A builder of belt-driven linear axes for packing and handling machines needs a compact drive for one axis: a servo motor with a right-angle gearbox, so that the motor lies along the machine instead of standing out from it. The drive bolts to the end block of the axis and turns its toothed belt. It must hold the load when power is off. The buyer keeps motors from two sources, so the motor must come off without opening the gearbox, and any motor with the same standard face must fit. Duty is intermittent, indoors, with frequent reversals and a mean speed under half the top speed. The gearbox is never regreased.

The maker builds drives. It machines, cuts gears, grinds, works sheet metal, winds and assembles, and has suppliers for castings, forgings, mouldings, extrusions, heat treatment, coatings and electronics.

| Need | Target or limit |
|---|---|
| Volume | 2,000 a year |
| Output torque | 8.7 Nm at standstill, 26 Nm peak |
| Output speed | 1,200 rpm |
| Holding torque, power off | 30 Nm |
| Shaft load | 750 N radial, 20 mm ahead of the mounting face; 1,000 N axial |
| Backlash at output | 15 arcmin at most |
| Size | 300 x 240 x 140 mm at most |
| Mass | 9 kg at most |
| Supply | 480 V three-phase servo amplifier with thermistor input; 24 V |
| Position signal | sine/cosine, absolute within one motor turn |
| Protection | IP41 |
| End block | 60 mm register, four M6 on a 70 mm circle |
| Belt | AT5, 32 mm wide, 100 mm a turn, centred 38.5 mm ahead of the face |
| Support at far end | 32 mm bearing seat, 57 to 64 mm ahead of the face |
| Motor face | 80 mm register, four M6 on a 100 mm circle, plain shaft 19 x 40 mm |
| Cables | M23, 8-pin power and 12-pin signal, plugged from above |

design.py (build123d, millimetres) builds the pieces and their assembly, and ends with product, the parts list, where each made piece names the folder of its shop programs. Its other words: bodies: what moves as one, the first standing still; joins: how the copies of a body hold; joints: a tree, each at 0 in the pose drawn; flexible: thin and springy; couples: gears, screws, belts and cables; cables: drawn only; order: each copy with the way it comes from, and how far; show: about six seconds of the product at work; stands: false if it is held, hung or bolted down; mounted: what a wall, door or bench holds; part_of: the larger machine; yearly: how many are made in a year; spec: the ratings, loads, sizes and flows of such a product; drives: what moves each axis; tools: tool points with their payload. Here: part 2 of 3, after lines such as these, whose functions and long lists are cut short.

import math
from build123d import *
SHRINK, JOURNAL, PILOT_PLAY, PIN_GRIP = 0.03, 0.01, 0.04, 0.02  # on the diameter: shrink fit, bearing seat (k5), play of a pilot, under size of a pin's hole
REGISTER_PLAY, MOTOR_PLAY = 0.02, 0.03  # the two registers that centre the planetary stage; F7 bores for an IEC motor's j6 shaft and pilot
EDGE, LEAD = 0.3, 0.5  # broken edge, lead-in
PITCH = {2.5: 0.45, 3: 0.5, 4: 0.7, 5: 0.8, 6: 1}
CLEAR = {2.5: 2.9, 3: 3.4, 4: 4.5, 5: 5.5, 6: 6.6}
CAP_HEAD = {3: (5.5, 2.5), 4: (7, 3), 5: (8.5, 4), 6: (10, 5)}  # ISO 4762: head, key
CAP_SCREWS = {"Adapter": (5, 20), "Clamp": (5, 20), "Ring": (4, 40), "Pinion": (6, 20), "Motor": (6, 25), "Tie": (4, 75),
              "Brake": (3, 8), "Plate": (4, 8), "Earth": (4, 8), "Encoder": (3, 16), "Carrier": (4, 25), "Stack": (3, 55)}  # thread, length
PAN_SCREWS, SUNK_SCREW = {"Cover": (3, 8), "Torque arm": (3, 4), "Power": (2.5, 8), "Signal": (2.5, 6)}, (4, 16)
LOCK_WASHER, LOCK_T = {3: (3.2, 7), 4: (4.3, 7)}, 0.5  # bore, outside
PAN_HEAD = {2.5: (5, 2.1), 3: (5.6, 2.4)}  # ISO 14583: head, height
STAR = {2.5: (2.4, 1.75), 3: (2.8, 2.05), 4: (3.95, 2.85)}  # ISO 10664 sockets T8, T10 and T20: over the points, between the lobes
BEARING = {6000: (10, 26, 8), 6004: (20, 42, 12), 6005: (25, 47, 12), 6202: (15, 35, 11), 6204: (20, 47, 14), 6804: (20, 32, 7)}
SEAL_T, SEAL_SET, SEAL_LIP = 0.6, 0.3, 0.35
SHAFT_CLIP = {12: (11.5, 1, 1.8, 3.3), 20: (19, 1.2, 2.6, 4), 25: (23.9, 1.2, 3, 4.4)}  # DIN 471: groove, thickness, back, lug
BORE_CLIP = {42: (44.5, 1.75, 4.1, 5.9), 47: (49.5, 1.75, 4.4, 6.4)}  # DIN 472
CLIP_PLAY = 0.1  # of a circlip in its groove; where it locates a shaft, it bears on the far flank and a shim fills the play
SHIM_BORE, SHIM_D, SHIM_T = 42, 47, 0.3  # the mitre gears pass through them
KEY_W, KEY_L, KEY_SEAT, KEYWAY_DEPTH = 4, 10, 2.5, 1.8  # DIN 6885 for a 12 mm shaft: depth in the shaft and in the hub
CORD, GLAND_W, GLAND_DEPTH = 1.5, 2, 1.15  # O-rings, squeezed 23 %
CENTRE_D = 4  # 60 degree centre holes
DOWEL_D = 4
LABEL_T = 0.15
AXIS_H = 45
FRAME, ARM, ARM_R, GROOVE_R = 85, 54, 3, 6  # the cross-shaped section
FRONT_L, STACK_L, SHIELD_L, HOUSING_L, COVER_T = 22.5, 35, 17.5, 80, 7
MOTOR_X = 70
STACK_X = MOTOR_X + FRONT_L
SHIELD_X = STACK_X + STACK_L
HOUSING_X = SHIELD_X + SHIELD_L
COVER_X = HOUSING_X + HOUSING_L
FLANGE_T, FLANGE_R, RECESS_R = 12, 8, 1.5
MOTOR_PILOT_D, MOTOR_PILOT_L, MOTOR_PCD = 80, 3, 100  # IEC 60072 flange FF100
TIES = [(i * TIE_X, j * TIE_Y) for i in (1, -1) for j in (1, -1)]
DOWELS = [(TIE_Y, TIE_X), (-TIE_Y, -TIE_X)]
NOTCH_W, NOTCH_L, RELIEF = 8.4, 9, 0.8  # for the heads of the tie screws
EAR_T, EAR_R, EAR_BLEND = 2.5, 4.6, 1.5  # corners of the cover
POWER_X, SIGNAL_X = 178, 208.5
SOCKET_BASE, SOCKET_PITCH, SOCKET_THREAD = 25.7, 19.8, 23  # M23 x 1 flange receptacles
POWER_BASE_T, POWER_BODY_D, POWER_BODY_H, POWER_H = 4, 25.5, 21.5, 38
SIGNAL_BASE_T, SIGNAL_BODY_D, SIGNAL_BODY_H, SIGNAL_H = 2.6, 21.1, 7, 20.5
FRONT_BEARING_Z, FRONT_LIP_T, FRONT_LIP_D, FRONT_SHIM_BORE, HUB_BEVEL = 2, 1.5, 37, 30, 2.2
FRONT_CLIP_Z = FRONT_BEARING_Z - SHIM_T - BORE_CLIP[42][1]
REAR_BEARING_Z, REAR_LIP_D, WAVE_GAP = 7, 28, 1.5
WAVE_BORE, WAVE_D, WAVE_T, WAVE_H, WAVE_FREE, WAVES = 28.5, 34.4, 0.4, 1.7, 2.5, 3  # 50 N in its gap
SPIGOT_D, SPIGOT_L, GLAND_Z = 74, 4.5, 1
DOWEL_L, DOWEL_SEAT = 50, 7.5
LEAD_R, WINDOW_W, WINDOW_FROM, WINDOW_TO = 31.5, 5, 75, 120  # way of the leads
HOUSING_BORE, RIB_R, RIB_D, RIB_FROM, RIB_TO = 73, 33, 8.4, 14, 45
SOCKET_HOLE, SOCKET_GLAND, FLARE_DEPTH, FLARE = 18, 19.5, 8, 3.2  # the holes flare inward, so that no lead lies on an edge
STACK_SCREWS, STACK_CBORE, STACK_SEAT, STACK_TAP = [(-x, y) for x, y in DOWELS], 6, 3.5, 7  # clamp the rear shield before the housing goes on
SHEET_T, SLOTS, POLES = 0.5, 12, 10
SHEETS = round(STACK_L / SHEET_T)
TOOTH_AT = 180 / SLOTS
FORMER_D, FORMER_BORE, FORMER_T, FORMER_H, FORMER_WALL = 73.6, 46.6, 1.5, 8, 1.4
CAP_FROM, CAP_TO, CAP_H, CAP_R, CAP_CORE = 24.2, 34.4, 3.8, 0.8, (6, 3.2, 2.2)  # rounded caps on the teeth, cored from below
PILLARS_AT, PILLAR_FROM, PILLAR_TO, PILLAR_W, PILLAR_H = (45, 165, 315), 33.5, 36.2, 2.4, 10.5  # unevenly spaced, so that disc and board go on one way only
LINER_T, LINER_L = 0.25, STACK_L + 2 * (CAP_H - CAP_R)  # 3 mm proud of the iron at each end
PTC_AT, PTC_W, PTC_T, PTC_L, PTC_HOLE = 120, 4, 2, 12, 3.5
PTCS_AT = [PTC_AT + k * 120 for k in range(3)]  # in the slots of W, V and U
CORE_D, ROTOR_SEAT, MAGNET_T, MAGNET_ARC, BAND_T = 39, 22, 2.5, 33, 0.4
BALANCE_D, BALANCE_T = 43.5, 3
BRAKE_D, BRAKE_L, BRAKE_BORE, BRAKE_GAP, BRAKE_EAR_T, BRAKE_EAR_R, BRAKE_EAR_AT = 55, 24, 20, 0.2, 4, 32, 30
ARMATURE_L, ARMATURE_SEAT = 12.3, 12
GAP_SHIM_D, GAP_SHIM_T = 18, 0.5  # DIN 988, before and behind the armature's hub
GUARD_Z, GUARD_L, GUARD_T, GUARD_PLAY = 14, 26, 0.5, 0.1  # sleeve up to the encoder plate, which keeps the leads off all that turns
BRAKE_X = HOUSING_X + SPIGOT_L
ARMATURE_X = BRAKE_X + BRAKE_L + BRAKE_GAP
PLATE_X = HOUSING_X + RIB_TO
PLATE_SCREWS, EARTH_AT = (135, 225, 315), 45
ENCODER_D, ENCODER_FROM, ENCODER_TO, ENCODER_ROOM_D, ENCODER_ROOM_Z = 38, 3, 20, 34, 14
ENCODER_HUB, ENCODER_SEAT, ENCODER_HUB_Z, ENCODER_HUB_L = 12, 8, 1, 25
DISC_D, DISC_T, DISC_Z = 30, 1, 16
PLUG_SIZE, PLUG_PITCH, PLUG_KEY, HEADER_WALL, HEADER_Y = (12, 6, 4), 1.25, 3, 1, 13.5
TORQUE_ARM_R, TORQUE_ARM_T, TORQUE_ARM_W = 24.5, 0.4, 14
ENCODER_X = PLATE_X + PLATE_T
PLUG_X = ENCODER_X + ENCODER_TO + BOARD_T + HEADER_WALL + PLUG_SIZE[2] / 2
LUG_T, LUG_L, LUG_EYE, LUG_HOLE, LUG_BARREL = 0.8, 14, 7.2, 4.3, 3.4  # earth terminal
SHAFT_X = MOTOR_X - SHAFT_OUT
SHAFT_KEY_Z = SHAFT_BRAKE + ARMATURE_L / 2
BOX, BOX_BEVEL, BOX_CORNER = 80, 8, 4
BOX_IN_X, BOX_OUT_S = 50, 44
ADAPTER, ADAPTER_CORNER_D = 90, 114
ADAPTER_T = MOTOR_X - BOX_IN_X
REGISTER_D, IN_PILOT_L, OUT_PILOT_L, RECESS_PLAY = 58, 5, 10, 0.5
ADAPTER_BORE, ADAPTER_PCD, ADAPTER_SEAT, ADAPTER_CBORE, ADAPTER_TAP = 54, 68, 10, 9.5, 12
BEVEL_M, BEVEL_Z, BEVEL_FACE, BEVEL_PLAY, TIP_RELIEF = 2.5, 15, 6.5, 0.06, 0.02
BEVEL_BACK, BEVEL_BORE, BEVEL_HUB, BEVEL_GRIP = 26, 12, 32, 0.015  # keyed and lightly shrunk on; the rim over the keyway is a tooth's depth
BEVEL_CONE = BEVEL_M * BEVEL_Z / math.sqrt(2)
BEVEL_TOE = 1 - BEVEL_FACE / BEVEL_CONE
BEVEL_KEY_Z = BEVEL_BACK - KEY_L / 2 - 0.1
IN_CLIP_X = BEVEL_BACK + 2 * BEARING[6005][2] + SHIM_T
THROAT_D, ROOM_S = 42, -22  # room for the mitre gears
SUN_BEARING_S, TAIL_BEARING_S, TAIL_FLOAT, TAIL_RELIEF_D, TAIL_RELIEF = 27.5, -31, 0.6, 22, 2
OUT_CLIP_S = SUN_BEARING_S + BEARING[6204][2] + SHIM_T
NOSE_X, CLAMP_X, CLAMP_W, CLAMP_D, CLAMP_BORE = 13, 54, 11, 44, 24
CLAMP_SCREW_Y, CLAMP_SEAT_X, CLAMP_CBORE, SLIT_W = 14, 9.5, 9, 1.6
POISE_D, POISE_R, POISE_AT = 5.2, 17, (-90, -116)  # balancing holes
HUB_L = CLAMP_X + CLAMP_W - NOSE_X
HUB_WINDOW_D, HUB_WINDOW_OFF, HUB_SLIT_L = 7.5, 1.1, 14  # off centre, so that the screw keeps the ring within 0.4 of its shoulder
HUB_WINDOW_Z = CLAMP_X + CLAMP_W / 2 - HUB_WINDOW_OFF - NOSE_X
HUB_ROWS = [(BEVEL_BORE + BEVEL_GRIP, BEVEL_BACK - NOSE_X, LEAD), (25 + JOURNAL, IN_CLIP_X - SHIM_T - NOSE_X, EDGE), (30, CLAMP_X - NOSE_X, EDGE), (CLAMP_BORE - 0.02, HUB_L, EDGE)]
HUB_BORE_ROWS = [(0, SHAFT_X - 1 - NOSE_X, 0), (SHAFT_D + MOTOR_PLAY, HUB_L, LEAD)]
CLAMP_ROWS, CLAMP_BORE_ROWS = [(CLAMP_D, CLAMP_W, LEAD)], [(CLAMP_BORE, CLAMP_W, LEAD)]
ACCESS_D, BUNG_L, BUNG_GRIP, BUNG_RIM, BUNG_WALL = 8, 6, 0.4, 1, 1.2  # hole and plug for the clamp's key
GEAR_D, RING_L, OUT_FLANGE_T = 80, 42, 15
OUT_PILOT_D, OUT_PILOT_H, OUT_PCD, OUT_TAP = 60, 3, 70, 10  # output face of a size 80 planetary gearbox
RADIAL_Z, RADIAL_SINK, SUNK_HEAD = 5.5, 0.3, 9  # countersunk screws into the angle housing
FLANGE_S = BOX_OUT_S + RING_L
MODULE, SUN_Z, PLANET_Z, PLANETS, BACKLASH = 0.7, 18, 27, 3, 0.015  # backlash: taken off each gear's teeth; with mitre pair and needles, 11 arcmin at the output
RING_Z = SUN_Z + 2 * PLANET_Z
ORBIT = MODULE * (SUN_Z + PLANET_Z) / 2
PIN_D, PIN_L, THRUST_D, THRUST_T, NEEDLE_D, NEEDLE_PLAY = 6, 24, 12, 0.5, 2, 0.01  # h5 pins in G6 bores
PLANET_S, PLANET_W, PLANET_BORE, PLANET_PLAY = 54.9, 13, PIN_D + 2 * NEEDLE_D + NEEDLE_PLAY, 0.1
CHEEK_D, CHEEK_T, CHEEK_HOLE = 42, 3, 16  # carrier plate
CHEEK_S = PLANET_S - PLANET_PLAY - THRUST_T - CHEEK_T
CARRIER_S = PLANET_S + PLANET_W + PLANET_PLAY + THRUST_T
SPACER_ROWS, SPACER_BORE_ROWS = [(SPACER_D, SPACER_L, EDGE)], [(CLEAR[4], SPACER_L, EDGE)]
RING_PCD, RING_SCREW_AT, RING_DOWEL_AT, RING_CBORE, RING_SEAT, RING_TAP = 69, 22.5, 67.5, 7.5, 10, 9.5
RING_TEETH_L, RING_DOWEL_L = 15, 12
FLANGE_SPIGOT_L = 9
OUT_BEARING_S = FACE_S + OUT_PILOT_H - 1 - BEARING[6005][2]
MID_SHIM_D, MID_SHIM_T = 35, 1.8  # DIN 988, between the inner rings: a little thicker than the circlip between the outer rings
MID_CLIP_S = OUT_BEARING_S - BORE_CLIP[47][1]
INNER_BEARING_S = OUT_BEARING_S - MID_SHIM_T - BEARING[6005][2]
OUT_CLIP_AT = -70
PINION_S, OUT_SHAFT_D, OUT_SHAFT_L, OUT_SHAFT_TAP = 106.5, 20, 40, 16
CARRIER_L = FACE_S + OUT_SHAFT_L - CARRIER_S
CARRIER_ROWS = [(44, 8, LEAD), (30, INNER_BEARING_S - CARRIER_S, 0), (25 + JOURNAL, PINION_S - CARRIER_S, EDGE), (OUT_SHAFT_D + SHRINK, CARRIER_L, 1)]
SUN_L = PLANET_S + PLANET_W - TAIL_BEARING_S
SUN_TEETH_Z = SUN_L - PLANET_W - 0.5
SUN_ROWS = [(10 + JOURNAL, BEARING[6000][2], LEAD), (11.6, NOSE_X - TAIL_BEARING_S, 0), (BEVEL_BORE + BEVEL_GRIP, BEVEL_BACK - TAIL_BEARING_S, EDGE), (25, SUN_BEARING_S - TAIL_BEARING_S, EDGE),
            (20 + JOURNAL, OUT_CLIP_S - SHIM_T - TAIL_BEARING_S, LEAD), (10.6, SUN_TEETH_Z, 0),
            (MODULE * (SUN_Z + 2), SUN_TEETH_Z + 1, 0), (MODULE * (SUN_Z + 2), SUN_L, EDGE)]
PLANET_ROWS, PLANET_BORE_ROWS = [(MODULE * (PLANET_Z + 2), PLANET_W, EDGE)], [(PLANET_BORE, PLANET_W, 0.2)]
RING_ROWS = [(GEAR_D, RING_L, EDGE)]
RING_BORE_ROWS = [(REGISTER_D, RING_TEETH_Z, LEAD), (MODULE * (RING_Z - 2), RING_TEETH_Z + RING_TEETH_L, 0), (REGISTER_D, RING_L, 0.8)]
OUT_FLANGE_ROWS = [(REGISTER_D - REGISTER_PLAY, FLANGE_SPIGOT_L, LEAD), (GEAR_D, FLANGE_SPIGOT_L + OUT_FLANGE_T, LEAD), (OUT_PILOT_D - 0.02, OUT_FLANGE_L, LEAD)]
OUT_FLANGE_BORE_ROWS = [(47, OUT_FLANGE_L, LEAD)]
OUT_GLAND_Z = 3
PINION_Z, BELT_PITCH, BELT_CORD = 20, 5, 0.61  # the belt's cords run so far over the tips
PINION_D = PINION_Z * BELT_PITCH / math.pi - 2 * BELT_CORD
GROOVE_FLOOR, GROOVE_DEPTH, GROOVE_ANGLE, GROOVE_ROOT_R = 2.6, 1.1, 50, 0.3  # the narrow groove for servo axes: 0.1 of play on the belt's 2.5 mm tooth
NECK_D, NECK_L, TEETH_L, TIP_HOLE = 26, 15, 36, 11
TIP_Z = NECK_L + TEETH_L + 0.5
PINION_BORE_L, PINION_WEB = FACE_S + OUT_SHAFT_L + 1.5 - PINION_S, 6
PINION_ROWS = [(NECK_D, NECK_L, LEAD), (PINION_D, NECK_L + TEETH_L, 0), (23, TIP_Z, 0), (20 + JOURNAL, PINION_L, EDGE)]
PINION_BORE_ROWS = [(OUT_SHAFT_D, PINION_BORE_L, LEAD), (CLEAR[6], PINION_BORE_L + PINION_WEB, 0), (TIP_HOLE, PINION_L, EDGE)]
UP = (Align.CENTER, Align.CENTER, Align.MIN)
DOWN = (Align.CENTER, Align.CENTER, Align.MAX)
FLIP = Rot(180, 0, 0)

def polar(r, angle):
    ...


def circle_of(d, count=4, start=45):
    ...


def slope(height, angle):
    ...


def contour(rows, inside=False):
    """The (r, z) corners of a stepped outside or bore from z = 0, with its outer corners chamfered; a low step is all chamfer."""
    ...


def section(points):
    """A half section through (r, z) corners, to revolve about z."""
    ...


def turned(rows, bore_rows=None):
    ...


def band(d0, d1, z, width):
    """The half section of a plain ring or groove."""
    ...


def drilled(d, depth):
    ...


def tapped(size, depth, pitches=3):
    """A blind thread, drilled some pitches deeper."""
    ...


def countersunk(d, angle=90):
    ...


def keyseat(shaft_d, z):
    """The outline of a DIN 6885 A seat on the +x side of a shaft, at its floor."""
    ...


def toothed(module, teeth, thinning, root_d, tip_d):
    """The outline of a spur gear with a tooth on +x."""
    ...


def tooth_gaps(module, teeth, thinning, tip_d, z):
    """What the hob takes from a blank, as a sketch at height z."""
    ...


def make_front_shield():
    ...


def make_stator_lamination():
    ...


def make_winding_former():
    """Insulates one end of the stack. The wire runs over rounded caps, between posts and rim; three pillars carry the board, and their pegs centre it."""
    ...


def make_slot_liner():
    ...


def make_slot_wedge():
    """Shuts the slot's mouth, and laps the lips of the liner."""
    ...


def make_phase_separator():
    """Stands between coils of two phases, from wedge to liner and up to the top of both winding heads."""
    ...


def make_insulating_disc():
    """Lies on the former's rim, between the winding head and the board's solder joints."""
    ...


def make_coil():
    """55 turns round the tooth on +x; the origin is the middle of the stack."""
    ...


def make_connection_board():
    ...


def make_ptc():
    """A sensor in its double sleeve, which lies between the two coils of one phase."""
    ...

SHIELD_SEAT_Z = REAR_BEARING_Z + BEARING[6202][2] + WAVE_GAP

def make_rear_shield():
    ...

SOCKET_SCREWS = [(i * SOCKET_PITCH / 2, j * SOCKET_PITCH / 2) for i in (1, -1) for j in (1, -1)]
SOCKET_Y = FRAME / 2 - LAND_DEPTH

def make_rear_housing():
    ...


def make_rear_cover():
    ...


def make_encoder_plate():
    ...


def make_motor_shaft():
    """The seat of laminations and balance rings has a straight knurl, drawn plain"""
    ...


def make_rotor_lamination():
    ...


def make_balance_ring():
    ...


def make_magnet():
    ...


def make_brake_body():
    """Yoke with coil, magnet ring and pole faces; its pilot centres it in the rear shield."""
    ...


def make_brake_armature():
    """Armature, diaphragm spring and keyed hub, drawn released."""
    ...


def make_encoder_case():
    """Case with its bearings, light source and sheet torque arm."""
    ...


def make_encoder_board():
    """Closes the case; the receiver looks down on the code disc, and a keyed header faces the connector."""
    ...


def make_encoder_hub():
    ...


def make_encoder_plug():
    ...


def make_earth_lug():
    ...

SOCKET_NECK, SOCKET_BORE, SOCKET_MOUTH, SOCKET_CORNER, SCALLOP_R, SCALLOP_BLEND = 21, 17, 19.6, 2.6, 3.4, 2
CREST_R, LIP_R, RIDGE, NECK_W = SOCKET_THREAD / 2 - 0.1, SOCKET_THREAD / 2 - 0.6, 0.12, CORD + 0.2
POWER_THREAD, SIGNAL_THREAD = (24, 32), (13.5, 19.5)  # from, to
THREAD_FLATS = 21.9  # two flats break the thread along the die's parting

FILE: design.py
def thread_ridges(z0, z1):
    """Corners of the M23 x 1 coupling thread, drawn as shallow rings"""
    return [(CREST_R - RIDGE * (k % 2 == 0), z0 + k / 2) for k in range(round(2 * (z1 - z0)) + 1)]


def socket_shell(base_t, body_d, body_h, top, thread_from):
    """Square flange with a seal groove under it, a body scalloped for the screws, and the neck that carries the O-ring."""
    height = top[-1][1]
    with BuildPart() as shell:
        with BuildSketch():
            RectangleRounded(SOCKET_BASE, SOCKET_BASE, SOCKET_CORNER)
        extrude(amount=base_t)
        with BuildSketch(Plane.XY.offset(base_t)) as body:
            Circle(body_d / 2)
            with Locations(*SOCKET_SCREWS):
                Circle(SCALLOP_R, mode=Mode.SUBTRACT)
            if corners := [v for v in body.vertices() if abs(v.Y) > 1]:
                fillet(corners, SCALLOP_BLEND)
        extrude(amount=body_h - base_t)
        revolve(section([(0, body_h), (SOCKET_NECK / 2, body_h), (SOCKET_NECK / 2, body_h + NECK_W), (CREST_R, body_h + NECK_W), *top, (0, height)]), Axis.Z)
        with Locations((0, 0, thread_from - LEAD)), PolarLocations(THREAD_FLATS / 2, 2):
            Box(1, SOCKET_THREAD, height, align=(Align.MIN, Align.CENTER, Align.MIN), mode=Mode.SUBTRACT)
        revolve(band(SOCKET_GLAND - 0.5, SOCKET_GLAND - 0.5 + 2 * GLAND_W, 0, GLAND_DEPTH), Axis.Z, mode=Mode.SUBTRACT)
        with Locations((0, 0, height)):
            drilled(SOCKET_BORE, height)
            drilled(SOCKET_MOUTH, MOUTH_DEPTH)
        with Locations(*[(x, y, base_t) for x, y in SOCKET_SCREWS]):
            drilled(CLEAR[2.5], base_t)
    return shell.part


def make_power_shell():
    top = [*thread_ridges(*POWER_THREAD), (LIP_R, POWER_THREAD[1] + EDGE), (LIP_R, POWER_H - EDGE), (LIP_R - EDGE, POWER_H)]
    return socket_shell(POWER_BASE_T, POWER_BODY_D, POWER_BODY_H, top, POWER_THREAD[0])


def make_signal_shell():
    collar = SIGNAL_BODY_H + NECK_W + 1
    top = [(CREST_R, collar), (LIP_R, collar + LEAD), (LIP_R, SIGNAL_THREAD[0] - LEAD), *thread_ridges(*SIGNAL_THREAD), (LIP_R - EDGE, SIGNAL_H)]
    return socket_shell(SIGNAL_BASE_T, SIGNAL_BODY_D, SIGNAL_BODY_H, top, SIGNAL_THREAD[0])


POWER_PINS = {"U": (4.4, 2.2), "V": (0, 5), "W": (-4.4, 2.2), "PE": (0, -0.5)}
BRAKE_PINS = [polar(5.8, a) for a in (-27, -69, -111, -153)]
SIGNAL_PINS = circle_of(12.4, 9, 90) + circle_of(4.6, 3, 90)
PTC_PINS, ENCODER_PINS = SIGNAL_PINS[1:3], SIGNAL_PINS[3:9] + SIGNAL_PINS[10:]
PIN_TAIL, INSERT_Z, PIN_SET, MOUTH_DEPTH, SLEEVE_T, CODING_RIB = 2, 4, 3, 11, 1, (1.6, 2, 8)


def socket_insert(height, pins, sleeve):
    floor, rim = height - MOUTH_DEPTH, SOCKET_MOUTH / 2
    with BuildPart() as insert:
        with Locations((0, 0, INSERT_Z)):
            Cylinder((SOCKET_BORE + SHRINK) / 2, floor - INSERT_Z, align=UP)
        if sleeve:
            revolve(section([(SOCKET_BORE / 2 - LEAD, floor), (rim, floor), (rim, height - LEAD), (rim - SLEEVE_T, height - LEAD), (rim - SLEEVE_T, floor + SLEEVE_T)]), Axis.Z)
        with Locations((0.2 - SOCKET_BORE / 2, 0, floor)):
            Box(*CODING_RIB, align=UP)
        for d, places in pins:
            with Locations(*[(x, y, height) for x, y in places]):
                drilled(d - PIN_GRIP, height)
    return insert.part


def make_contact(d, height):
    with BuildPart() as pin:
        with Locations((0, 0, PIN_TAIL)):
            Cylinder(d / 2, height - PIN_SET - PIN_TAIL, align=UP)
        fillet(pin.edges().sort_by(Axis.Z)[-1], 0.4 * d)
    return pin.part


# ---------------------------------------------------------------- Angle stage
def adapter_outline():
    with BuildSketch() as outline:
        Rectangle(ADAPTER, ADAPTER)
        Circle(ADAPTER_CORNER_D / 2, mode=Mode.INTERSECT)
    return outline.sketch


ADAPTER_BORE_ROWS = [(ADAPTER_BORE, ADAPTER_T - MOTOR_PILOT_L - RECESS_PLAY, LEAD), (MOTOR_PILOT_D + MOTOR_PLAY, ADAPTER_T, LEAD)]
ACCESS_Z = CLAMP_X + CLAMP_W / 2 - BOX_IN_X


def make_adapter_plate():
    with BuildPart() as plate:
        extrude(adapter_outline(), amount=ADAPTER_T)
        revolve(section([(0, 0), *contour(ADAPTER_BORE_ROWS, inside=True), (0, ADAPTER_T)]), Axis.Z, mode=Mode.SUBTRACT)
        with Locations((0, 0, ADAPTER_T)):
            with Locations(*circle_of(MOTOR_PCD)):
                drilled(6, ADAPTER_T)
            with Locations(*circle_of(ADAPTER_PCD)):
                drilled(CLEAR[5], ADAPTER_T)
                drilled(ADAPTER_CBORE, ADAPTER_T - ADAPTER_SEAT)
        with Locations(Location((ADAPTER / 2, CLAMP_SCREW_Y, ACCESS_Z), (0, 90, 0))):
            drilled(ACCESS_D, ADAPTER / 2 - CLAMP_SEAT_X)  # for the key of the clamp screw
    return plate.part


BOX_PLAN = [(-BOX / 2, BOX / 2), (-BOX / 2, -BOX / 2), (-BOX / 2 + BOX_CORNER, -BOX_OUT_S), (BOX_OUT_S, -BOX_OUT_S), (BOX_OUT_S + BOX_CORNER, -BOX / 2), (BOX_IN_X, -BOX / 2), (BOX_IN_X, BOX / 2)]
OUT_END_S, IN_END_X = BOX_OUT_S + OUT_PILOT_L, BOX_IN_X + IN_PILOT_L
# The two bores, each as (diameter, depth, chamfer) from the end of its pilot
OUT_BORE_ROWS = [(BEARING[6204][1], OUT_END_S - SUN_BEARING_S + SHIM_T, LEAD), (THROAT_D, OUT_END_S - ROOM_S, 0),
                 (BEARING[6000][1], OUT_END_S - TAIL_BEARING_S + TAIL_FLOAT, LEAD), (TAIL_RELIEF_D, OUT_END_S - TAIL_BEARING_S + TAIL_RELIEF, 0)]
IN_BORE_ROWS = [(BEARING[6005][1], IN_END_X - BEVEL_BACK + SHIM_T, EDGE), (THROAT_D, IN_END_X, 0)]


def make_angle_housing():
    """Built as it lies in the unit, about the crossing point."""
    out_end = Plane((0, -OUT_END_S, 0), x_dir=(1, 0, 0), z_dir=(0, 1, 0))
    in_end = Plane((IN_END_X, 0, 0), x_dir=(0, 1, 0), z_dir=(-1, 0, 0))
    with BuildPart() as housing:
        with BuildSketch():
            Polygon(*BOX_PLAN, align=None)
        extrude(amount=BOX / 2, both=True)
        for side, along in ((Plane.XZ, -1), (Plane.YZ, 1)):
            with BuildSketch(side):
                with Locations((along * BOX / 2, BOX / 2), (along * BOX / 2, -BOX / 2)):
                    RegularPolygon(BOX_BEVEL, 4)
            extrude(amount=BOX, both=True, mode=Mode.SUBTRACT)
        for end, d, length, rows, clip_depth in ((out_end, REGISTER_D - REGISTER_PLAY, OUT_PILOT_L, OUT_BORE_ROWS, OUT_END_S - OUT_CLIP_S),
                                                 (in_end, ADAPTER_BORE - PILOT_PLAY, IN_PILOT_L, IN_BORE_ROWS, IN_END_X - IN_CLIP_X)):
            axis, (groove, clip_t) = Axis(end.origin, end.z_dir), BORE_CLIP[47][:2]
            revolve(end.location * turned([(d, length, LEAD), (d + 1, length + 1, 0)]), axis)
            revolve(end.location * section([(0, 0), *contour([*rows, (0, rows[-1][1] + 1, 0)], inside=True)[:-1]]), axis, mode=Mode.SUBTRACT)
            revolve(end.location * band(THROAT_D, groove, clip_depth - clip_t, clip_t + CLIP_PLAY), axis, mode=Mode.SUBTRACT)
        with Locations(Plane.YZ.offset(BOX_IN_X)), Locations(*circle_of(ADAPTER_PCD)):
            tapped(5, ADAPTER_TAP)
        with Locations(Plane.XZ.offset(BOX_OUT_S + RADIAL_Z)), PolarLocations(REGISTER_D / 2, 4), Locations(Rot(0, 90, 0)):
            drilled(4, (REGISTER_D - BEARING[6204][1]) / 2 + 1)
    return housing.part


def make_input_hub():
    with BuildPart() as hub:
        revolve(turned(HUB_ROWS, HUB_BORE_ROWS), Axis.Z)
        extrude(keyseat(BEVEL_BORE, BEVEL_KEY_Z - NOSE_X), amount=KEY_W, mode=Mode.SUBTRACT)
        revolve(band(SHAFT_CLIP[BEVEL_BORE][0], BEVEL_BORE + 1, NOSE_CLIP_X - NOSE_X, SHAFT_CLIP[BEVEL_BORE][1] + CLIP_PLAY), Axis.Z, mode=Mode.SUBTRACT)
        with Locations((0, 0, HUB_L)):
            Box(SLIT_W, CLAMP_D, HUB_SLIT_L, align=DOWN, mode=Mode.SUBTRACT)
        with Locations(Location((0, 0, HUB_WINDOW_Z), (90, 0, 0))):
            Cylinder(HUB_WINDOW_D / 2, CLAMP_D, mode=Mode.SUBTRACT)
    return hub.part


def make_clamp_ring():
    """The tangential screw also catches a window of the hub, so that the ring neither turns nor slides off; two holes restore the balance."""
    with BuildPart() as ring:
        revolve(turned(CLAMP_ROWS, CLAMP_BORE_ROWS), Axis.Z)
        Box(SLIT_W, CLAMP_D, CLAMP_W, align=(Align.CENTER, Align.MIN, Align.MIN), mode=Mode.SUBTRACT)
        with Locations(Location((CLAMP_SEAT_X, CLAMP_SCREW_Y, CLAMP_W / 2), (0, 90, 0))):
            Cylinder(CLAMP_CBORE / 2, CLAMP_D, align=UP, mode=Mode.SUBTRACT)  # the cheeks beside the head tie its seat to the ring
            drilled(CLEAR[5], CLAMP_SEAT_X)
            drilled(5, CLAMP_D)
        with Locations(*[(*polar(POISE_R, a), CLAMP_W) for a in POISE_AT]):
            drilled(POISE_D, CLAMP_W)
    return ring.part


def on_back_cone(height, scale=1):
    """(r, z) of a point that stands so high over the pitch cone at the heel, drawn toward the apex by scale."""
    return scale * (BEVEL_CONE + height) / math.sqrt(2), scale * (BEVEL_CONE - height) / math.sqrt(2)


def bevel_gap():
    """Half a tooth gap on the heel as (across, height): a 20 degree spherical involute from over the tip down to the base cone, then the middle of the round root."""
    pitch = math.pi / 4
    base, top = math.asin(math.sin(pitch) * math.cos(math.radians(20))), pitch + math.atan(1.2 * BEVEL_M / BEVEL_CONE)
    involute = lambda cone: math.acos(min(math.cos(cone) / math.cos(base), 1)) / math.sin(base) - math.acos(min(math.tan(base) / math.tan(cone), 1))
    side = []
    for share in (1, 0.8, 0.6, 0.42, 0.26, 0.13, 0.04, 0):
        cone = base + share * (top - base)
        thinning = BEVEL_PLAY / 4 + TIP_RELIEF * max(share - 0.6, 0) / 0.4
        turn = math.pi / 2 / BEVEL_Z + thinning / (BEVEL_M * BEVEL_Z / 2) + involute(cone) - involute(pitch)
        x, y, z = math.sin(cone) * math.cos(turn), math.sin(cone) * math.sin(turn), math.cos(cone)
        side.append((BEVEL_CONE * math.sqrt(2) * y / (x + z), BEVEL_CONE * (x - z) / (x + z)))
    return side + [(0, -1.25 * BEVEL_M)]


BEVEL_DISH_Z = on_back_cone(-1.25 * BEVEL_M, BEVEL_TOE)[1]
NOSE_CLIP_X = BEVEL_DISH_Z - SHAFT_CLIP[BEVEL_BORE][1]  # a circlip before the input gear keeps the hub in its bearings when the motor is drawn
BEVEL_FRONT = [(BEVEL_BORE / 2, BEVEL_DISH_Z + EDGE), (BEVEL_BORE / 2 + EDGE, BEVEL_DISH_Z), on_back_cone(-1.25 * BEVEL_M, BEVEL_TOE), on_back_cone(BEVEL_M, BEVEL_TOE), on_back_cone(BEVEL_M)]
BEVEL_REAR = [(BEVEL_HUB / 2, BEVEL_M * BEVEL_Z - BEVEL_HUB / 2), (BEVEL_HUB / 2, BEVEL_BACK - LEAD), (BEVEL_HUB / 2 - LEAD, BEVEL_BACK), (BEVEL_BORE / 2 + LEAD, BEVEL_BACK), (BEVEL_BORE / 2, BEVEL_BACK - LEAD)]


def make_bevel_gear():
    """Straight mitre gear; the origin is the apex of its cones, and a tooth stands on +x."""
    gap = bevel_gap()
    with BuildPart() as cutter:
        for k in (BEVEL_TOE - 0.05, 1.05):
            r, z = on_back_cone(0, k)
            with BuildSketch(Plane((r, 0, z), x_dir=(0, -1, 0), z_dir=(1, 0, 1))):
                right, left = [(k * u, k * v) for u, v in gap], [(-k * u, k * v) for u, v in gap]
                with BuildLine():
                    Spline(*right[:-1])
                    ThreePointArc(right[-2], right[-1], left[-2])
                    Spline(*left[-2::-1])
                    Line(left[0], right[0])
                make_face()
        loft(ruled=True)
    with BuildPart() as gear:
        revolve(section(BEVEL_FRONT + BEVEL_REAR), Axis.Z)
        with PolarLocations(0, BEVEL_Z, 180 / BEVEL_Z):
            add(cutter.part, mode=Mode.SUBTRACT)
        Box(BEVEL_BORE / 2 + KEYWAY_DEPTH, KEY_W, BEVEL_BACK, align=(Align.MIN, Align.CENTER, Align.MIN), mode=Mode.SUBTRACT)
    return gear.part


def make_sun_shaft():
    with BuildPart() as shaft:
        revolve(turned(SUN_ROWS), Axis.Z)
        extrude(tooth_gaps(MODULE, SUN_Z, BACKLASH, SUN_ROWS[-1][0], SUN_TEETH_Z), amount=SUN_L - SUN_TEETH_Z, mode=Mode.SUBTRACT)
        extrude(keyseat(BEVEL_BORE, BEVEL_KEY_Z - TAIL_BEARING_S), amount=KEY_W, mode=Mode.SUBTRACT)
        with Locations(Rot(180, 0, 0), Pos(0, 0, SUN_L)):
            countersunk(CENTRE_D, 60)
    return shaft.part


# ---------------------------------------------------------------- Planetary stage
def make_planet():
    with BuildPart() as planet:
        revolve(turned(PLANET_ROWS, PLANET_BORE_ROWS), Axis.Z)
        extrude(tooth_gaps(MODULE, PLANET_Z, BACKLASH, PLANET_ROWS[0][0], 0), amount=PLANET_W, mode=Mode.SUBTRACT)
    return planet.part


RING_TOOTHING = (MODULE, RING_Z, -BACKLASH, MODULE * (RING_Z - 2) - 0.2, MODULE * (RING_Z + 2.5))
RING_SCREWS = circle_of(RING_PCD, 4, RING_SCREW_AT)
RING_DOWEL = polar(RING_PCD / 2, RING_DOWEL_AT)


def make_ring_gear():
    with BuildPart() as ring:
        revolve(turned(RING_ROWS, RING_BORE_ROWS), Axis.Z)
        extrude(toothed(*RING_TOOTHING), amount=RING_L, dir=(0, 0, 1), mode=Mode.SUBTRACT)
        with Locations(*[Location((x, y, 0), (180, 0, 0)) for x, y in RING_SCREWS]):
            drilled(CLEAR[4], RING_L)
            drilled(RING_CBORE, RING_SEAT)
        with Locations((*RING_DOWEL, RING_L)):
            drilled(DOWEL_D + 0.02, RING_DOWEL_L / 2 + 1)
            countersunk(DOWEL_D + 2 * EDGE)
        with Locations((0, 0, RADIAL_Z)), PolarLocations(GEAR_D / 2, 4), Locations(Rot(0, 90, 0)):
            drilled(CLEAR[4], (GEAR_D - REGISTER_D) / 2 + 1)
            countersunk(SUNK_HEAD + 2 * RADIAL_SINK)
    return ring.part


OUT_FLANGE_S = FLANGE_S - FLANGE_SPIGOT_L


def make_output_flange():
    groove, clip_t = BORE_CLIP[47][:2]
    with BuildPart() as flange:
        revolve(turned(OUT_FLANGE_ROWS, OUT_FLANGE_BORE_ROWS), Axis.Z)
        revolve(band(46, groove, MID_CLIP_S - OUT_FLANGE_S - CLIP_PLAY / 2, clip_t + CLIP_PLAY), Axis.Z, mode=Mode.SUBTRACT)
        revolve(band(REGISTER_D - 2 * GLAND_DEPTH, REGISTER_D, OUT_GLAND_Z, GLAND_W), Axis.Z, mode=Mode.SUBTRACT)
        with Locations(*[(x, y, FLANGE_SPIGOT_L + OUT_FLANGE_T) for x, y in circle_of(OUT_PCD)]):
            tapped(6, OUT_TAP)
            countersunk(6 + 2 * EDGE)
        with Locations(*[Location((x, y, FLANGE_SPIGOT_L), (180, 0, 0)) for x, y in RING_SCREWS]):
            tapped(4, RING_TAP)
        with Locations(Location((*RING_DOWEL, FLANGE_SPIGOT_L), (180, 0, 0))):
            drilled(DOWEL_D - PIN_GRIP, RING_DOWEL_L / 2 + 0.5)
            countersunk(DOWEL_D + 2 * EDGE)
    return flange.part


CARRIER_GROOVE_Z = OUT_BEARING_S + BEARING[6005][2] - CARRIER_S
PIN_PLACES, SPACER_PLACES = circle_of(2 * ORBIT, PLANETS, 0), circle_of(2 * ORBIT, PLANETS, 180 / PLANETS)


def make_carrier():
    """Planet carrier and output shaft in one."""
    with BuildPart() as carrier:
        revolve(turned(CARRIER_ROWS), Axis.Z)
        revolve(band(SHAFT_CLIP[25][0], 26, CARRIER_GROOVE_Z, SHAFT_CLIP[25][1] + CLIP_PLAY), Axis.Z, mode=Mode.SUBTRACT)
        with Locations(*[Location((x, y, 0), (180, 0, 0)) for x, y in PIN_PLACES]):
            drilled(PIN_D - PIN_GRIP, CARRIER_ROWS[1][1])
            countersunk(PIN_D + 2 * EDGE)
        with Locations(*[Location((x, y, 0), (180, 0, 0)) for x, y in SPACER_PLACES]):
            drilled(4, CARRIER_ROWS[1][1])
        with Locations((0, 0, CARRIER_L)):
            tapped(6, OUT_SHAFT_TAP)
            countersunk(2 * CENTRE_D, 60)
    return carrier.part


def make_carrier_plate():
    with BuildPart() as plate:
        Cylinder(CHEEK_D / 2, CHEEK_T, align=UP)
        with Locations((0, 0, CHEEK_T)):
            drilled(CHEEK_HOLE, CHEEK_T)
            with Locations(*PIN_PLACES):
                drilled(PIN_D - PIN_GRIP, CHEEK_T)
                countersunk(PIN_D + 2 * EDGE)
            with Locations(*SPACER_PLACES):
                drilled(CLEAR[4], CHEEK_T)
    return plate.part


def make_carrier_post():
    with BuildPart() as post:
        revolve(turned(SPACER_ROWS, SPACER_BORE_ROWS), Axis.Z)
    return post.part


def make_pinion():
    floor, rise = PINION_D / 2 - GROOVE_DEPTH, GROOVE_DEPTH + 0.5
    foot = math.sqrt(floor ** 2 - GROOVE_FLOOR ** 2 / 4), GROOVE_FLOOR / 2
    mouth = foot[0] + rise, foot[1] + slope(rise, GROOVE_ANGLE / 2)
    with BuildSketch(Plane.XY.offset(NECK_L)) as groove:
        with BuildLine():
            Polyline(foot, mouth, (mouth[0], -mouth[1]), (foot[0], -foot[1]))
            ThreePointArc(foot, (floor, 0), (foot[0], -foot[1]))
        make_face()
        fillet(groove.vertices().group_by(Axis.X)[0], GROOVE_ROOT_R)
    with BuildPart() as pinion:
        revolve(turned(PINION_ROWS, PINION_BORE_ROWS), Axis.Z)
        extrude([groove.sketch.face().rotate(Axis.Z, k * 360 / PINION_Z) for k in range(PINION_Z)], amount=TEETH_L, dir=(0, 0, 1), mode=Mode.SUBTRACT)
    return pinion.part


# ---------------------------------------------------------------- Standard parts
def make_ring(bore, outside, thickness):
    """Shim, washer, sleeve or band; also a needle cage, drawn solid"""
    with BuildPart() as ring:
        revolve(band(bore, outside, 0, thickness), Axis.Z)
    return ring.part


def bearing_lands(number):
    """Diameters of the inner ring's shoulder and the outer ring's shoulder."""
    bore, outside, _ = BEARING[number]
    return bore + 0.25 * (outside - bore), outside - 0.22 * (outside - bore)


def make_inner_ring(number):
    bore, _, width = BEARING[number]
    with BuildPart() as ring:
        revolve(turned([(bearing_lands(number)[0], width, 0)], [(bore, width, EDGE)]), Axis.Z)
    return ring.part


def make_outer_ring(number):
    """With a groove for the seal, and balls and cage as a plain web"""
    (_, outside, width), (low, high), recess = BEARING[number], bearing_lands(number), SEAL_SET + SEAL_T
    with BuildPart() as ring:
        revolve(turned([(outside, width, EDGE)], [(high, recess, 0), (low + 0.1, width - recess, 0), (high, width, 0)]), Axis.Z)
        revolve(band(high, high + 2 * SEAL_LIP, width - recess, SEAL_T), Axis.Z, mode=Mode.SUBTRACT)
    return ring.part


def make_seal(number):
    low, high = bearing_lands(number)
    return make_ring(low + 0.1, high + 2 * SEAL_LIP, SEAL_T)


def make_circlip(size):
    """As it sits in its groove on a shaft or in a bore, with the gap on +x."""
    way = 1 if size in SHAFT_CLIP else -1
    groove, thickness, back, lug = (SHAFT_CLIP | BORE_CLIP)[size]
    eye = groove / 2 + way * (lug / 2 + 0.2)
    rims = [((-way * back / 4, 0), groove / 2 + way * 0.75 * back), ((0, 0), groove / 2)][::way]
    with BuildPart() as clip:
        with BuildSketch():
            for (centre, r), mode in zip(rims, (Mode.ADD, Mode.SUBTRACT)):
                with Locations(centre):
                    Circle(r, mode=mode)
            with Locations(*[polar(eye, side * math.degrees(0.7 * lug / eye)) for side in (1, -1)]):
                Circle(lug / 2)
                Circle(lug / 4.5, mode=Mode.SUBTRACT)
            Rectangle(groove, 0.6 * lug, align=(Align.MIN, Align.CENTER), mode=Mode.SUBTRACT)
        extrude(amount=thickness)
    return clip.part


def make_wave_washer():
    """Higher than its gap, so that it preloads the bearings."""
    rise, steps = WAVE_H - WAVE_T, 2 * WAVES
    with BuildPart() as washer:
        for k in range(steps):
            for t in (0, 0.25, 0.5, 0.75, 1):
                z = rise * (1 - math.cos(math.pi * (k + t))) / 2
                add(band(WAVE_BORE, WAVE_D, z, WAVE_T).rotate(Axis.Z, (k + t) * 360 / steps))
            loft()
    return washer.part


def make_key():
    """Lies along z, with its underside on x = 0."""
    with BuildPart() as key:
        with BuildSketch(Plane.YZ):
            SlotOverall(KEY_L, KEY_W, rotation=90)
        extrude(amount=KEY_W)
    return key.part


def make_o_ring(bore):
    with BuildPart() as ring:
        Torus((bore + CORD) / 2, CORD / 2)
    return ring.part


def make_dowel(d, length):
    with BuildPart() as pin:
        revolve(turned([(d, length, d / 10)]), Axis.Z)
    return pin.part


def screw_shank(d, length):
    return [(0, -length), (0.39 * d, -length), (d / 2, 0.12 * d - length)]


def make_cap_screw(d, length):
    head, key = CAP_HEAD[d]
    with BuildPart() as screw:
        revolve(section([*screw_shank(d, length), (d / 2, 0), (head / 2, 0), (head / 2, 0.9 * d), (0.45 * head, d), (0, d)]), Axis.Z)
        with BuildSketch(Plane.XY.offset(d)):
            RegularPolygon(key / 2, 6, major_radius=False)
        extrude(amount=-0.55 * d, mode=Mode.SUBTRACT)
    return screw.part


def star(d, z):
    """A hexalobular socket at height z."""
    points, lobes = STAR[d]
    with BuildSketch(Plane.XY.offset(z)) as socket:
        Circle(points / 2)
        with PolarLocations(lobes / 2 + points / 6, 6):
            Circle(points / 6, mode=Mode.SUBTRACT)
    return socket.sketch


def make_pan_screw(d, length):
    head, height = PAN_HEAD[d]
    with BuildPart() as screw:
        revolve(section([*screw_shank(d, length), (d / 2, 0), (head / 2, 0), (head / 2, height), (0, height)]), Axis.Z)
        fillet(screw.edges().filter_by(GeomType.CIRCLE).sort_by(Axis.Z)[-1], 0.52 * height)
        extrude(star(d, height), amount=-0.5 * height, mode=Mode.SUBTRACT)
    return screw.part

def make_sunk_screw(d, length):
    with BuildPart() as screw:
        revolve(section([*screw_shank(d, length), (d / 2, (d - SUNK_HEAD) / 2), (SUNK_HEAD / 2, 0), (0, 0)]), Axis.Z)
        extrude(star(d, 0), amount=-0.35 * d, mode=Mode.SUBTRACT)
    return screw.part


def make_access_plug():
    with BuildPart() as plug:
        ribs = [(ACCESS_D + BUNG_GRIP * (k % 2), BUNG_L * k / 6, EDGE * (k % 2)) for k in range(1, 7)]
        rows = [*ribs, (ACCESS_D + 2 * BUNG_RIM, BUNG_L + LEAD, 0)]
        revolve(turned(rows, [(ACCESS_D - 2 * BUNG_WALL, BUNG_L - BUNG_WALL, 0), (0, BUNG_L + LEAD, 0)]).moved(Pos(0, 0, -BUNG_L)), Axis.Z)
    return plug.part


# ---- Blank film labels
RATING_X, RATING_SIZE = 175.5, (50, 30)
APPROVAL_AT, APPROVAL_SIZE = (212, -19.5), (22, 7)
HAMMER_X, HAMMER_D = 84.5, 19
HEAT_X, HEAT_R = 113.5, 14
GEAR_LABEL_Z, GEAR_LABEL_W, GEAR_LABEL_FROM, GEAR_LABEL_ARC = 13.5, 14, 48, 84


def make_label(length, width, corner):
    with BuildPart() as label:
        with BuildSketch():
            RectangleRounded(length, width, corner)
        extrude(amount=LABEL_T)
    return label.part


def make_round_label():
    with BuildPart() as label:
        Cylinder(HAMMER_D / 2, LABEL_T, align=UP)
    return label.part


def make_heat_label():
    with BuildPart() as label:
        with BuildSketch():
            RegularPolygon(HEAT_R, 3, rotation=-90)
            fillet(vertices(), 1.5)
        extrude(amount=LABEL_T)
    return label.part


def make_gear_label():
    with BuildPart() as label:
        revolve(band(GEAR_D, GEAR_D + 2 * LABEL_T, 0, GEAR_LABEL_W), Axis.Z, GEAR_LABEL_ARC)
        fillet(label.edges().sort_by(SortBy.LENGTH)[:4], 1)
    return label.part


# ---------------------------------------------------------------- Places
def motor(x, at=(0, 0), turn=0):
    """On the motor axis at station x: the piece's z points to the rear, its y up."""
    return Plane((x, 0, AXIS_H), x_dir=(0, 1, 0), z_dir=(1, 0, 0)).location * Pos(*at) * Rot(0, 0, turn)


def output(s, at=(0, 0), turn=0):
    """On the output axis at station s: the piece's z points to the tip, its y up."""
    return Location((0, -s, AXIS_H), (90, 0, 0)) * Pos(*at) * Rot(0, 0, turn)


def socket(x, at=(0, 0), z=0):
    """On the connector land: the piece's y points to the gearbox."""
    return Location((x, 0, AXIS_H + SOCKET_Y + z), (0, 0, 90)) * Pos(*at)


SLOT_STEP = 360 / SLOTS
BARRIER_X, BOARD_X = SHIELD_X + FORMER_H, SHIELD_X + PILLAR_H
PTC_X = SHIELD_X + CAP_H - PTC_L
FRONT_BEARING_X, REAR_BEARING_X = MOTOR_X + FRONT_BEARING_Z, SHIELD_X + REAR_BEARING_Z
TIP_S = PINION_S + TIP_Z
PLANET_TURNS = [k * 360 / PLANETS for k in range(PLANETS)]
HOUSING_SEAL, FLANGE_SEAL = SPIGOT_D - 2 * CORD, REGISTER_D - 2 * CORD  # bores of the O-rings, which stretch 1 % onto their grooves
LUG_TURN = 170

if __name__ == "__main__":
    stator_sheet, rotor_sheet, former, liner, coil = make_stator_lamination(), make_rotor_lamination(), make_winding_former(), make_slot_liner(), make_coil()
    balance_ring, magnet, bevel_gear, planet, carrier_post = make_balance_ring(), make_magnet(), make_bevel_gear(), make_planet(), make_carrier_post()
    wedge, separator, ptc = make_slot_wedge(), make_phase_separator(), make_ptc()
    inner = {n: make_inner_ring(n) for n in BEARING}
    outer = {n: make_outer_ring(n) for n in BEARING}
    seal = {n: make_seal(n) for n in (6005, 6804)}
    bore_clip = {n: make_circlip(n) for n in BORE_CLIP}
    key, housing_seal, socket_seal, neck_seal = make_key(), make_o_ring(HOUSING_SEAL), make_o_ring(SOCKET_GLAND), make_o_ring(SOCKET_NECK)
    stack_dowel, planet_pin, shim = make_dowel(DOWEL_D, DOWEL_L), make_dowel(PIN_D, PIN_L), make_ring(SHIM_BORE, SHIM_D - CLIP_PLAY, SHIM_T)
    thrust_washer, needles = make_ring(PIN_D + 0.05, THRUST_D, THRUST_T), make_ring(PIN_D, PIN_D + 2 * NEEDLE_D, PLANET_W)
    screw = {name: make_cap_screw(*size) for name, size in CAP_SCREWS.items()} | {name: make_pan_screw(*size) for name, size in PAN_SCREWS.items()}
    radial_screw, gap_shim = make_sunk_screw(*SUNK_SCREW), make_ring(ARMATURE_SEAT + 0.05, GAP_SHIM_D, GAP_SHIM_T)
    lock_washer = {d: make_ring(*sizes, LOCK_T) for d, sizes in LOCK_WASHER.items()}
    power_pin, brake_pin, signal_pin = make_contact(2, POWER_H), make_contact(1, POWER_H), make_contact(1, SIGNAL_H)
    assembly = Compound(children=[
        Pos(0, 0, AXIS_H) * make_angle_housing(),  # Angle housing-1
        motor(BOX_IN_X) * make_adapter_plate(),  # Adapter plate-1
        *[motor(BOX_IN_X + ADAPTER_SEAT, at) * screw["Adapter"] for at in circle_of(ADAPTER_PCD)],  # Adapter screw
        motor(BOX_IN_X + ACCESS_Z, (ADAPTER / 2, CLAMP_SCREW_Y)) * Rot(0, 90, 0) * make_access_plug(),  # Access plug-1
        motor(NOSE_X) * make_input_hub(),  # Input hub-1
        motor(CLAMP_X) * make_clamp_ring(),  # Clamp ring-1
        motor(CLAMP_X + CLAMP_W / 2, (CLAMP_SEAT_X, CLAMP_SCREW_Y)) * Rot(0, 90, 0) * screw["Clamp"],  # Clamp screw-1
        *[place(0) * bevel_gear for place in (motor, output)],  # Bevel gear
        *[place(BEVEL_KEY_Z, (BEVEL_BORE / 2 - KEY_SEAT, 0)) * key for place in (motor, output)],  # Bevel key
        *[motor(BEVEL_BACK + k * BEARING[6005][2]) * inner[6005] for k in (0, 1)],  # Hub bearing inner
        *[motor(BEVEL_BACK + k * BEARING[6005][2]) * outer[6005] for k in (0, 1)],  # Hub bearing outer
        *[place * shim for place in (motor(BEVEL_BACK - SHIM_T), motor(IN_CLIP_X - SHIM_T), output(SUN_BEARING_S - SHIM_T), output(OUT_CLIP_S - SHIM_T))],  # Shim
        *[place * bore_clip[47] for place in (motor(IN_CLIP_X), output(MID_CLIP_S), output(OUT_CLIP_S))],  # Circlip 47
        output(TAIL_BEARING_S) * make_sun_shaft(),  # Sun shaft-1
        output(TAIL_BEARING_S) * inner[6000],  # Tail bearing inner-1
        output(TAIL_BEARING_S) * outer[6000],  # Tail bearing outer-1
        output(SUN_BEARING_S) * inner[6204],  # Sun bearing inner-1
        output(SUN_BEARING_S) * outer[6204],  # Sun bearing outer-1
        output(BOX_OUT_S) * make_ring_gear(),  # Ring gear-1
        *[output(BOX_OUT_S + RADIAL_Z, turn=a) * Location((GEAR_D / 2 - RADIAL_SINK, 0, 0), (0, 90, 0)) * radial_screw for a in range(0, 360, 90)],  # Radial screw
        *[output(BOX_OUT_S + RING_SEAT, at) * FLIP * screw["Ring"] for at in RING_SCREWS],  # Ring screw
        output(FLANGE_S - RING_DOWEL_L / 2, RING_DOWEL) * make_dowel(DOWEL_D, RING_DOWEL_L),  # Ring dowel-1
        output(OUT_FLANGE_S) * make_output_flange(),  # Output flange-1
        output(OUT_FLANGE_S + OUT_GLAND_Z + GLAND_W / 2) * make_o_ring(FLANGE_SEAL),  # Flange O-ring-1
        *[output(s) * inner[6005] for s in (INNER_BEARING_S, OUT_BEARING_S)],  # Output bearing inner
        *[output(s) * outer[6005] for s in (INNER_BEARING_S, OUT_BEARING_S)],  # Output bearing outer
        *[output(s + BEARING[6005][2] - SEAL_SET - SEAL_T) * seal[6005] for s in (INNER_BEARING_S, OUT_BEARING_S)],  # Output bearing seal
        output(OUT_BEARING_S - MID_SHIM_T) * make_ring(BEARING[6005][0] + 0.1, MID_SHIM_D, MID_SHIM_T),  # Bearing spacer-1
        output(CARRIER_S) * make_carrier(),  # Carrier-1
        output(CARRIER_S + CARRIER_GROOVE_Z, turn=OUT_CLIP_AT) * make_circlip(25),  # Circlip 25-1
        output(CHEEK_S) * make_carrier_plate(),  # Carrier plate-1
        *[output(CHEEK_S + CHEEK_T, at) * carrier_post for at in SPACER_PLACES],  # Carrier post
        *[output(CHEEK_S, at) * FLIP * screw["Carrier"] for at in SPACER_PLACES],  # Carrier screw
        *[output(CHEEK_S, at) * planet_pin for at in PIN_PLACES],  # Planet pin
        *[output(s, at) * thrust_washer for s in (CARRIER_S - THRUST_T, CHEEK_S + CHEEK_T) for at in PIN_PLACES],  # Thrust washer
        *[output(PLANET_S, at) * needles for at in PIN_PLACES],  # Needle cage
        *[output(PLANET_S, at, turn) * planet for at, turn in zip(PIN_PLACES, PLANET_TURNS)],  # Planet
        output(PINION_S) * make_pinion(),  # Pinion-1
        output(PINION_S + PINION_BORE_L + PINION_WEB) * screw["Pinion"],  # Pinion screw-1
        output(TIP_S) * inner[6804],  # Tip bearing inner-1
        output(TIP_S) * outer[6804],  # Tip bearing outer-1
        output(TIP_S + BEARING[6804][2] - SEAL_SET - SEAL_T) * seal[6804],  # Tip bearing seal-1
        motor(MOTOR_X) * make_front_shield(),  # Front shield-1
        *[motor(MOTOR_X + FLANGE_T, at) * screw["Motor"] for at in circle_of(MOTOR_PCD)],  # Motor screw
        *[motor(MOTOR_X + NOTCH_L, at) * FLIP * screw["Tie"] for at in TIES],  # Tie screw
        *[motor(HOUSING_X - STACK_SEAT, at) * screw["Stack"] for at in STACK_SCREWS],  # Stack screw
        *[motor(STACK_X - DOWEL_SEAT, at) * stack_dowel for at in DOWELS],  # Stack dowel
        *[motor(STACK_X + k * SHEET_T) * stator_sheet for k in range(SHEETS)],  # Stator lamination
        *[place * former for place in (motor(STACK_X, turn=SLOT_STEP) * FLIP, motor(SHIELD_X))],  # Winding former
        *[motor(STACK_X + (STACK_L - LINER_L) / 2, turn=k * SLOT_STEP) * liner for k in range(SLOTS)],  # Slot liner
        *[motor(STACK_X + (STACK_L - LINER_L) / 2, turn=k * SLOT_STEP) * wedge for k in range(SLOTS)],  # Slot wedge
        *[motor(STACK_X - FORMER_H, turn=k * SLOT_STEP) * separator for k in range(1, SLOTS, 2)],  # Phase separator
        *[motor(STACK_X + STACK_L / 2, turn=TOOTH_AT + k * SLOT_STEP) * coil for k in range(SLOTS)],  # Coil
        *[motor(PTC_X, polar(LEAD_R, a), a) * ptc for a in PTCS_AT],  # PTC sensor
        motor(BARRIER_X) * make_insulating_disc(),  # Insulating disc-1
        motor(BOARD_X) * make_connection_board(),  # Connection board-1
        motor(SHIELD_X) * make_rear_shield(),  # Rear shield-1
        *[motor(x) * housing_seal for x in (HOUSING_X + GLAND_Z + GLAND_W / 2, COVER_X - GLAND_Z - GLAND_W / 2)],  # Housing O-ring
        motor(HOUSING_X) * make_rear_housing(),  # Rear housing-1
        motor(COVER_X) * make_rear_cover(),  # Rear cover-1
        *[motor(COVER_X + EAR_T, at) * screw["Cover"] for at in TIES],  # Cover screw
        motor(SHAFT_X) * make_motor_shaft(),  # Motor shaft-1
        *[motor(x) * balance_ring for x in (STACK_X - BALANCE_T, SHIELD_X)],  # Balance ring
        *[motor(STACK_X + k * SHEET_T) * rotor_sheet for k in range(SHEETS)],  # Rotor lamination
        *[motor(STACK_X, turn=k * 360 / POLES) * magnet for k in range(POLES)],  # Magnet
        motor(STACK_X) * make_ring(CORE_D + 2 * MAGNET_T, CORE_D + 2 * (MAGNET_T + BAND_T), STACK_L),  # Rotor band-1
        motor(FRONT_BEARING_X) * inner[6004],  # Front bearing inner-1
        motor(FRONT_BEARING_X) * outer[6004],  # Front bearing outer-1
        motor(FRONT_BEARING_X - SHIM_T) * make_ring(FRONT_SHIM_BORE, BEARING[6004][1] - CLIP_PLAY, SHIM_T),  # Front shim-1
        motor(MOTOR_X + FRONT_CLIP_Z) * bore_clip[42],  # Circlip 42-1
        motor(FRONT_BEARING_X - SHAFT_CLIP[20][1]) * make_circlip(20),  # Circlip 20-1
        motor(REAR_BEARING_X) * inner[6202],  # Rear bearing inner-1
        motor(REAR_BEARING_X) * outer[6202],  # Rear bearing outer-1
        motor(SHIELD_X + SHIELD_SEAT_Z - WAVE_H) * make_wave_washer(),  # Wave washer-1
        motor(BRAKE_X) * make_brake_body(),  # Brake body-1
        *[motor(BRAKE_X + BRAKE_EAR_T, at) * screw["Brake"] for at in circle_of(2 * BRAKE_EAR_R, 3, BRAKE_EAR_AT)],  # Brake screw
        motor(ARMATURE_X) * make_brake_armature(),  # Brake armature-1
        motor(SHAFT_X + SHAFT_KEY_Z, (ARMATURE_SEAT / 2 - KEY_SEAT, 0)) * key,  # Brake key-1
        *[motor(x) * gap_shim for x in (ARMATURE_X - GAP_SHIM_T, ARMATURE_X + ARMATURE_L)],  # Brake shim
        *[motor(x, turn=180) * make_circlip(ARMATURE_SEAT) for x in (ARMATURE_X + ARMATURE_L + GAP_SHIM_T, NOSE_CLIP_X)],  # Circlip 12
        motor(BRAKE_X + GUARD_Z) * make_ring(BRAKE_D + GUARD_PLAY, BRAKE_D + GUARD_PLAY + 2 * GUARD_T, GUARD_L),  # Lead guard-1
        motor(PLATE_X) * make_encoder_plate(),  # Encoder plate-1
        *[motor(ENCODER_X, polar(RIB_R, a)) * screw["Plate"] for a in PLATE_SCREWS],  # Plate screw
        motor(PLATE_X, polar(RIB_R, EARTH_AT), LUG_TURN) * make_earth_lug(),  # Earth lug-1
        motor(PLATE_X + LUG_T, polar(RIB_R, EARTH_AT)) * lock_washer[4],  # Earth washer-1
        motor(PLATE_X + LUG_T + LOCK_T, polar(RIB_R, EARTH_AT)) * screw["Earth"],  # Earth screw-1
        motor(ENCODER_X) * make_encoder_case(),  # Encoder case-1
        motor(ENCODER_X + ENCODER_TO) * make_encoder_board(),  # Encoder board-1
        motor(ENCODER_X + DISC_Z) * make_ring(ENCODER_HUB, DISC_D, DISC_T),  # Encoder disc-1
        motor(ENCODER_X + ENCODER_HUB_Z) * make_encoder_hub(),  # Encoder hub-1
        motor(ENCODER_X + ENCODER_HUB_Z + ENCODER_HUB_L) * screw["Encoder"],  # Encoder screw-1
        *[motor(ENCODER_X + TORQUE_ARM_T, at) * lock_washer[3] for at in circle_of(2 * TORQUE_ARM_R, 2, 0)],  # Torque arm washer
        *[motor(ENCODER_X + TORQUE_ARM_T + LOCK_T, at) * screw["Torque arm"] for at in circle_of(2 * TORQUE_ARM_R, 2, 0)],  # Torque arm screw
        motor(PLUG_X, (0, HEADER_Y)) * make_encoder_plug(),  # Encoder plug-1
        socket(POWER_X) * make_power_shell(),  # Power connector-1
        socket(POWER_X) * socket_insert(POWER_H, [(2, POWER_PINS.values()), (1, BRAKE_PINS)], True),  # Power insert-1
        *[socket(POWER_X, at) * power_pin for at in POWER_PINS.values()],  # Power contact
        *[socket(POWER_X, at) * brake_pin for at in BRAKE_PINS],  # Brake contact
        socket(SIGNAL_X) * make_signal_shell(),  # Signal connector-1
        socket(SIGNAL_X) * socket_insert(SIGNAL_H, [(1, SIGNAL_PINS)], False),  # Signal insert-1
        *[socket(SIGNAL_X, at) * signal_pin for at in SIGNAL_PINS],  # Signal contact
        *[socket(x, z=GLAND_DEPTH - CORD / 2) * socket_seal for x in (POWER_X, SIGNAL_X)],  # Connector seal
        *[socket(x, z=h + CORD / 2 + 0.1) * neck_seal for x, h in ((POWER_X, POWER_BODY_H), (SIGNAL_X, SIGNAL_BODY_H))],  # Neck O-ring
        *[socket(POWER_X, at, POWER_BASE_T) * screw["Power"] for at in SOCKET_SCREWS],  # Power screw
        *[socket(SIGNAL_X, at, SIGNAL_BASE_T) * screw["Signal"] for at in SOCKET_SCREWS],  # Signal screw
        Location((RATING_X, -FRAME / 2, AXIS_H), (90, 0, 0)) * make_label(*RATING_SIZE, 0.5),  # Rating label-1
        Pos(*APPROVAL_AT, AXIS_H + FRAME / 2) * make_label(*APPROVAL_SIZE, 2.5),  # Approval label-1
        Pos(HAMMER_X, 0, AXIS_H + FRAME / 2) * make_round_label(),  # Round label-1
        Pos(HEAT_X, 0, AXIS_H + FRAME / 2) * make_heat_label(),  # Heat label-1
        output(BOX_OUT_S + GEAR_LABEL_Z, turn=GEAR_LABEL_FROM) * make_gear_label(),  # Gearbox label-1
    ])


def copies(name, count, first=1):
    return [f"{name}-{k}" for k in range(first, first + count)]


def made(name, material, finish):
    return {name: {"folder": name.lower().replace(" ", "_"), "material": material, "finish": finish}}


def bought(name, what, finish=None, **more):
    return {name: {"bought": what, **({"finish": finish} if finish else {}), **more}}


def star_screw(kind, d, length, finish, head=0):
    thread = {"male": True, "d": d, "pitch": PITCH[d], "from": [0, 0, -head], "to": [0, 0, -length]}
    return {"bought": f"hexalobular {kind} M{d}x{length}", "finish": finish, "material": "steel", "threads": [thread]}


def ball_bearing(name, number):
    return bought(f"{name} inner", f"BEARING {number}", "steel") | bought(f"{name} outer", f"BEARING {number}", "steel")


def put(names, way=None, travel=0, **more):
    return {"put": [names] if isinstance(names, str) else names, **({"from": way, "travel": travel} if way else {}), **more}


def rings(name, k=1):
    return [f"{name} inner-{k}", f"{name} outer-{k}"]


def sealed(name, k, way, travel):
    return [{"group": f"{name} {k}", "steps": [put(rings(name, k)), put(f"{name} seal-{k}", TIP, 3)]}, put(f"@{name} {k}", way, travel)]


def in_motor(x, at):
    return [x, at[0], AXIS_H + at[1]]


def tail(x, pin):
    """A lead's last stretch, up through a connector's hole to the tail of its contact."""
    return [(in_motor(x - pin[1], (pin[0], v)), TOP) for v in (SOCKET_Y - 1, SOCKET_Y + PIN_TAIL)]


def loop(x, out, back, way=1):
    """A service loop: to the rear along one lane, round, and forward along another; with way -1, forward first."""
    half, middle = math.dist(out, back) / 2, [(a + b) / 2 for a, b in zip(out, back)]
    across = [0, *[(b - a) / half / 2 for a, b in zip(out, back)]]
    return [(in_motor(x, out), [way, 0, 0]), (in_motor(x + way * half, middle), across), (in_motor(x, back), [-way, 0, 0])]


def looped(x, out, back, socket_x, pin):
    """Through a service loop, then up to a contact."""
    return [*loop(x, out, back), (in_motor(socket_x - pin[1] + BEND, back), FRONT), *tail(socket_x, pin)]
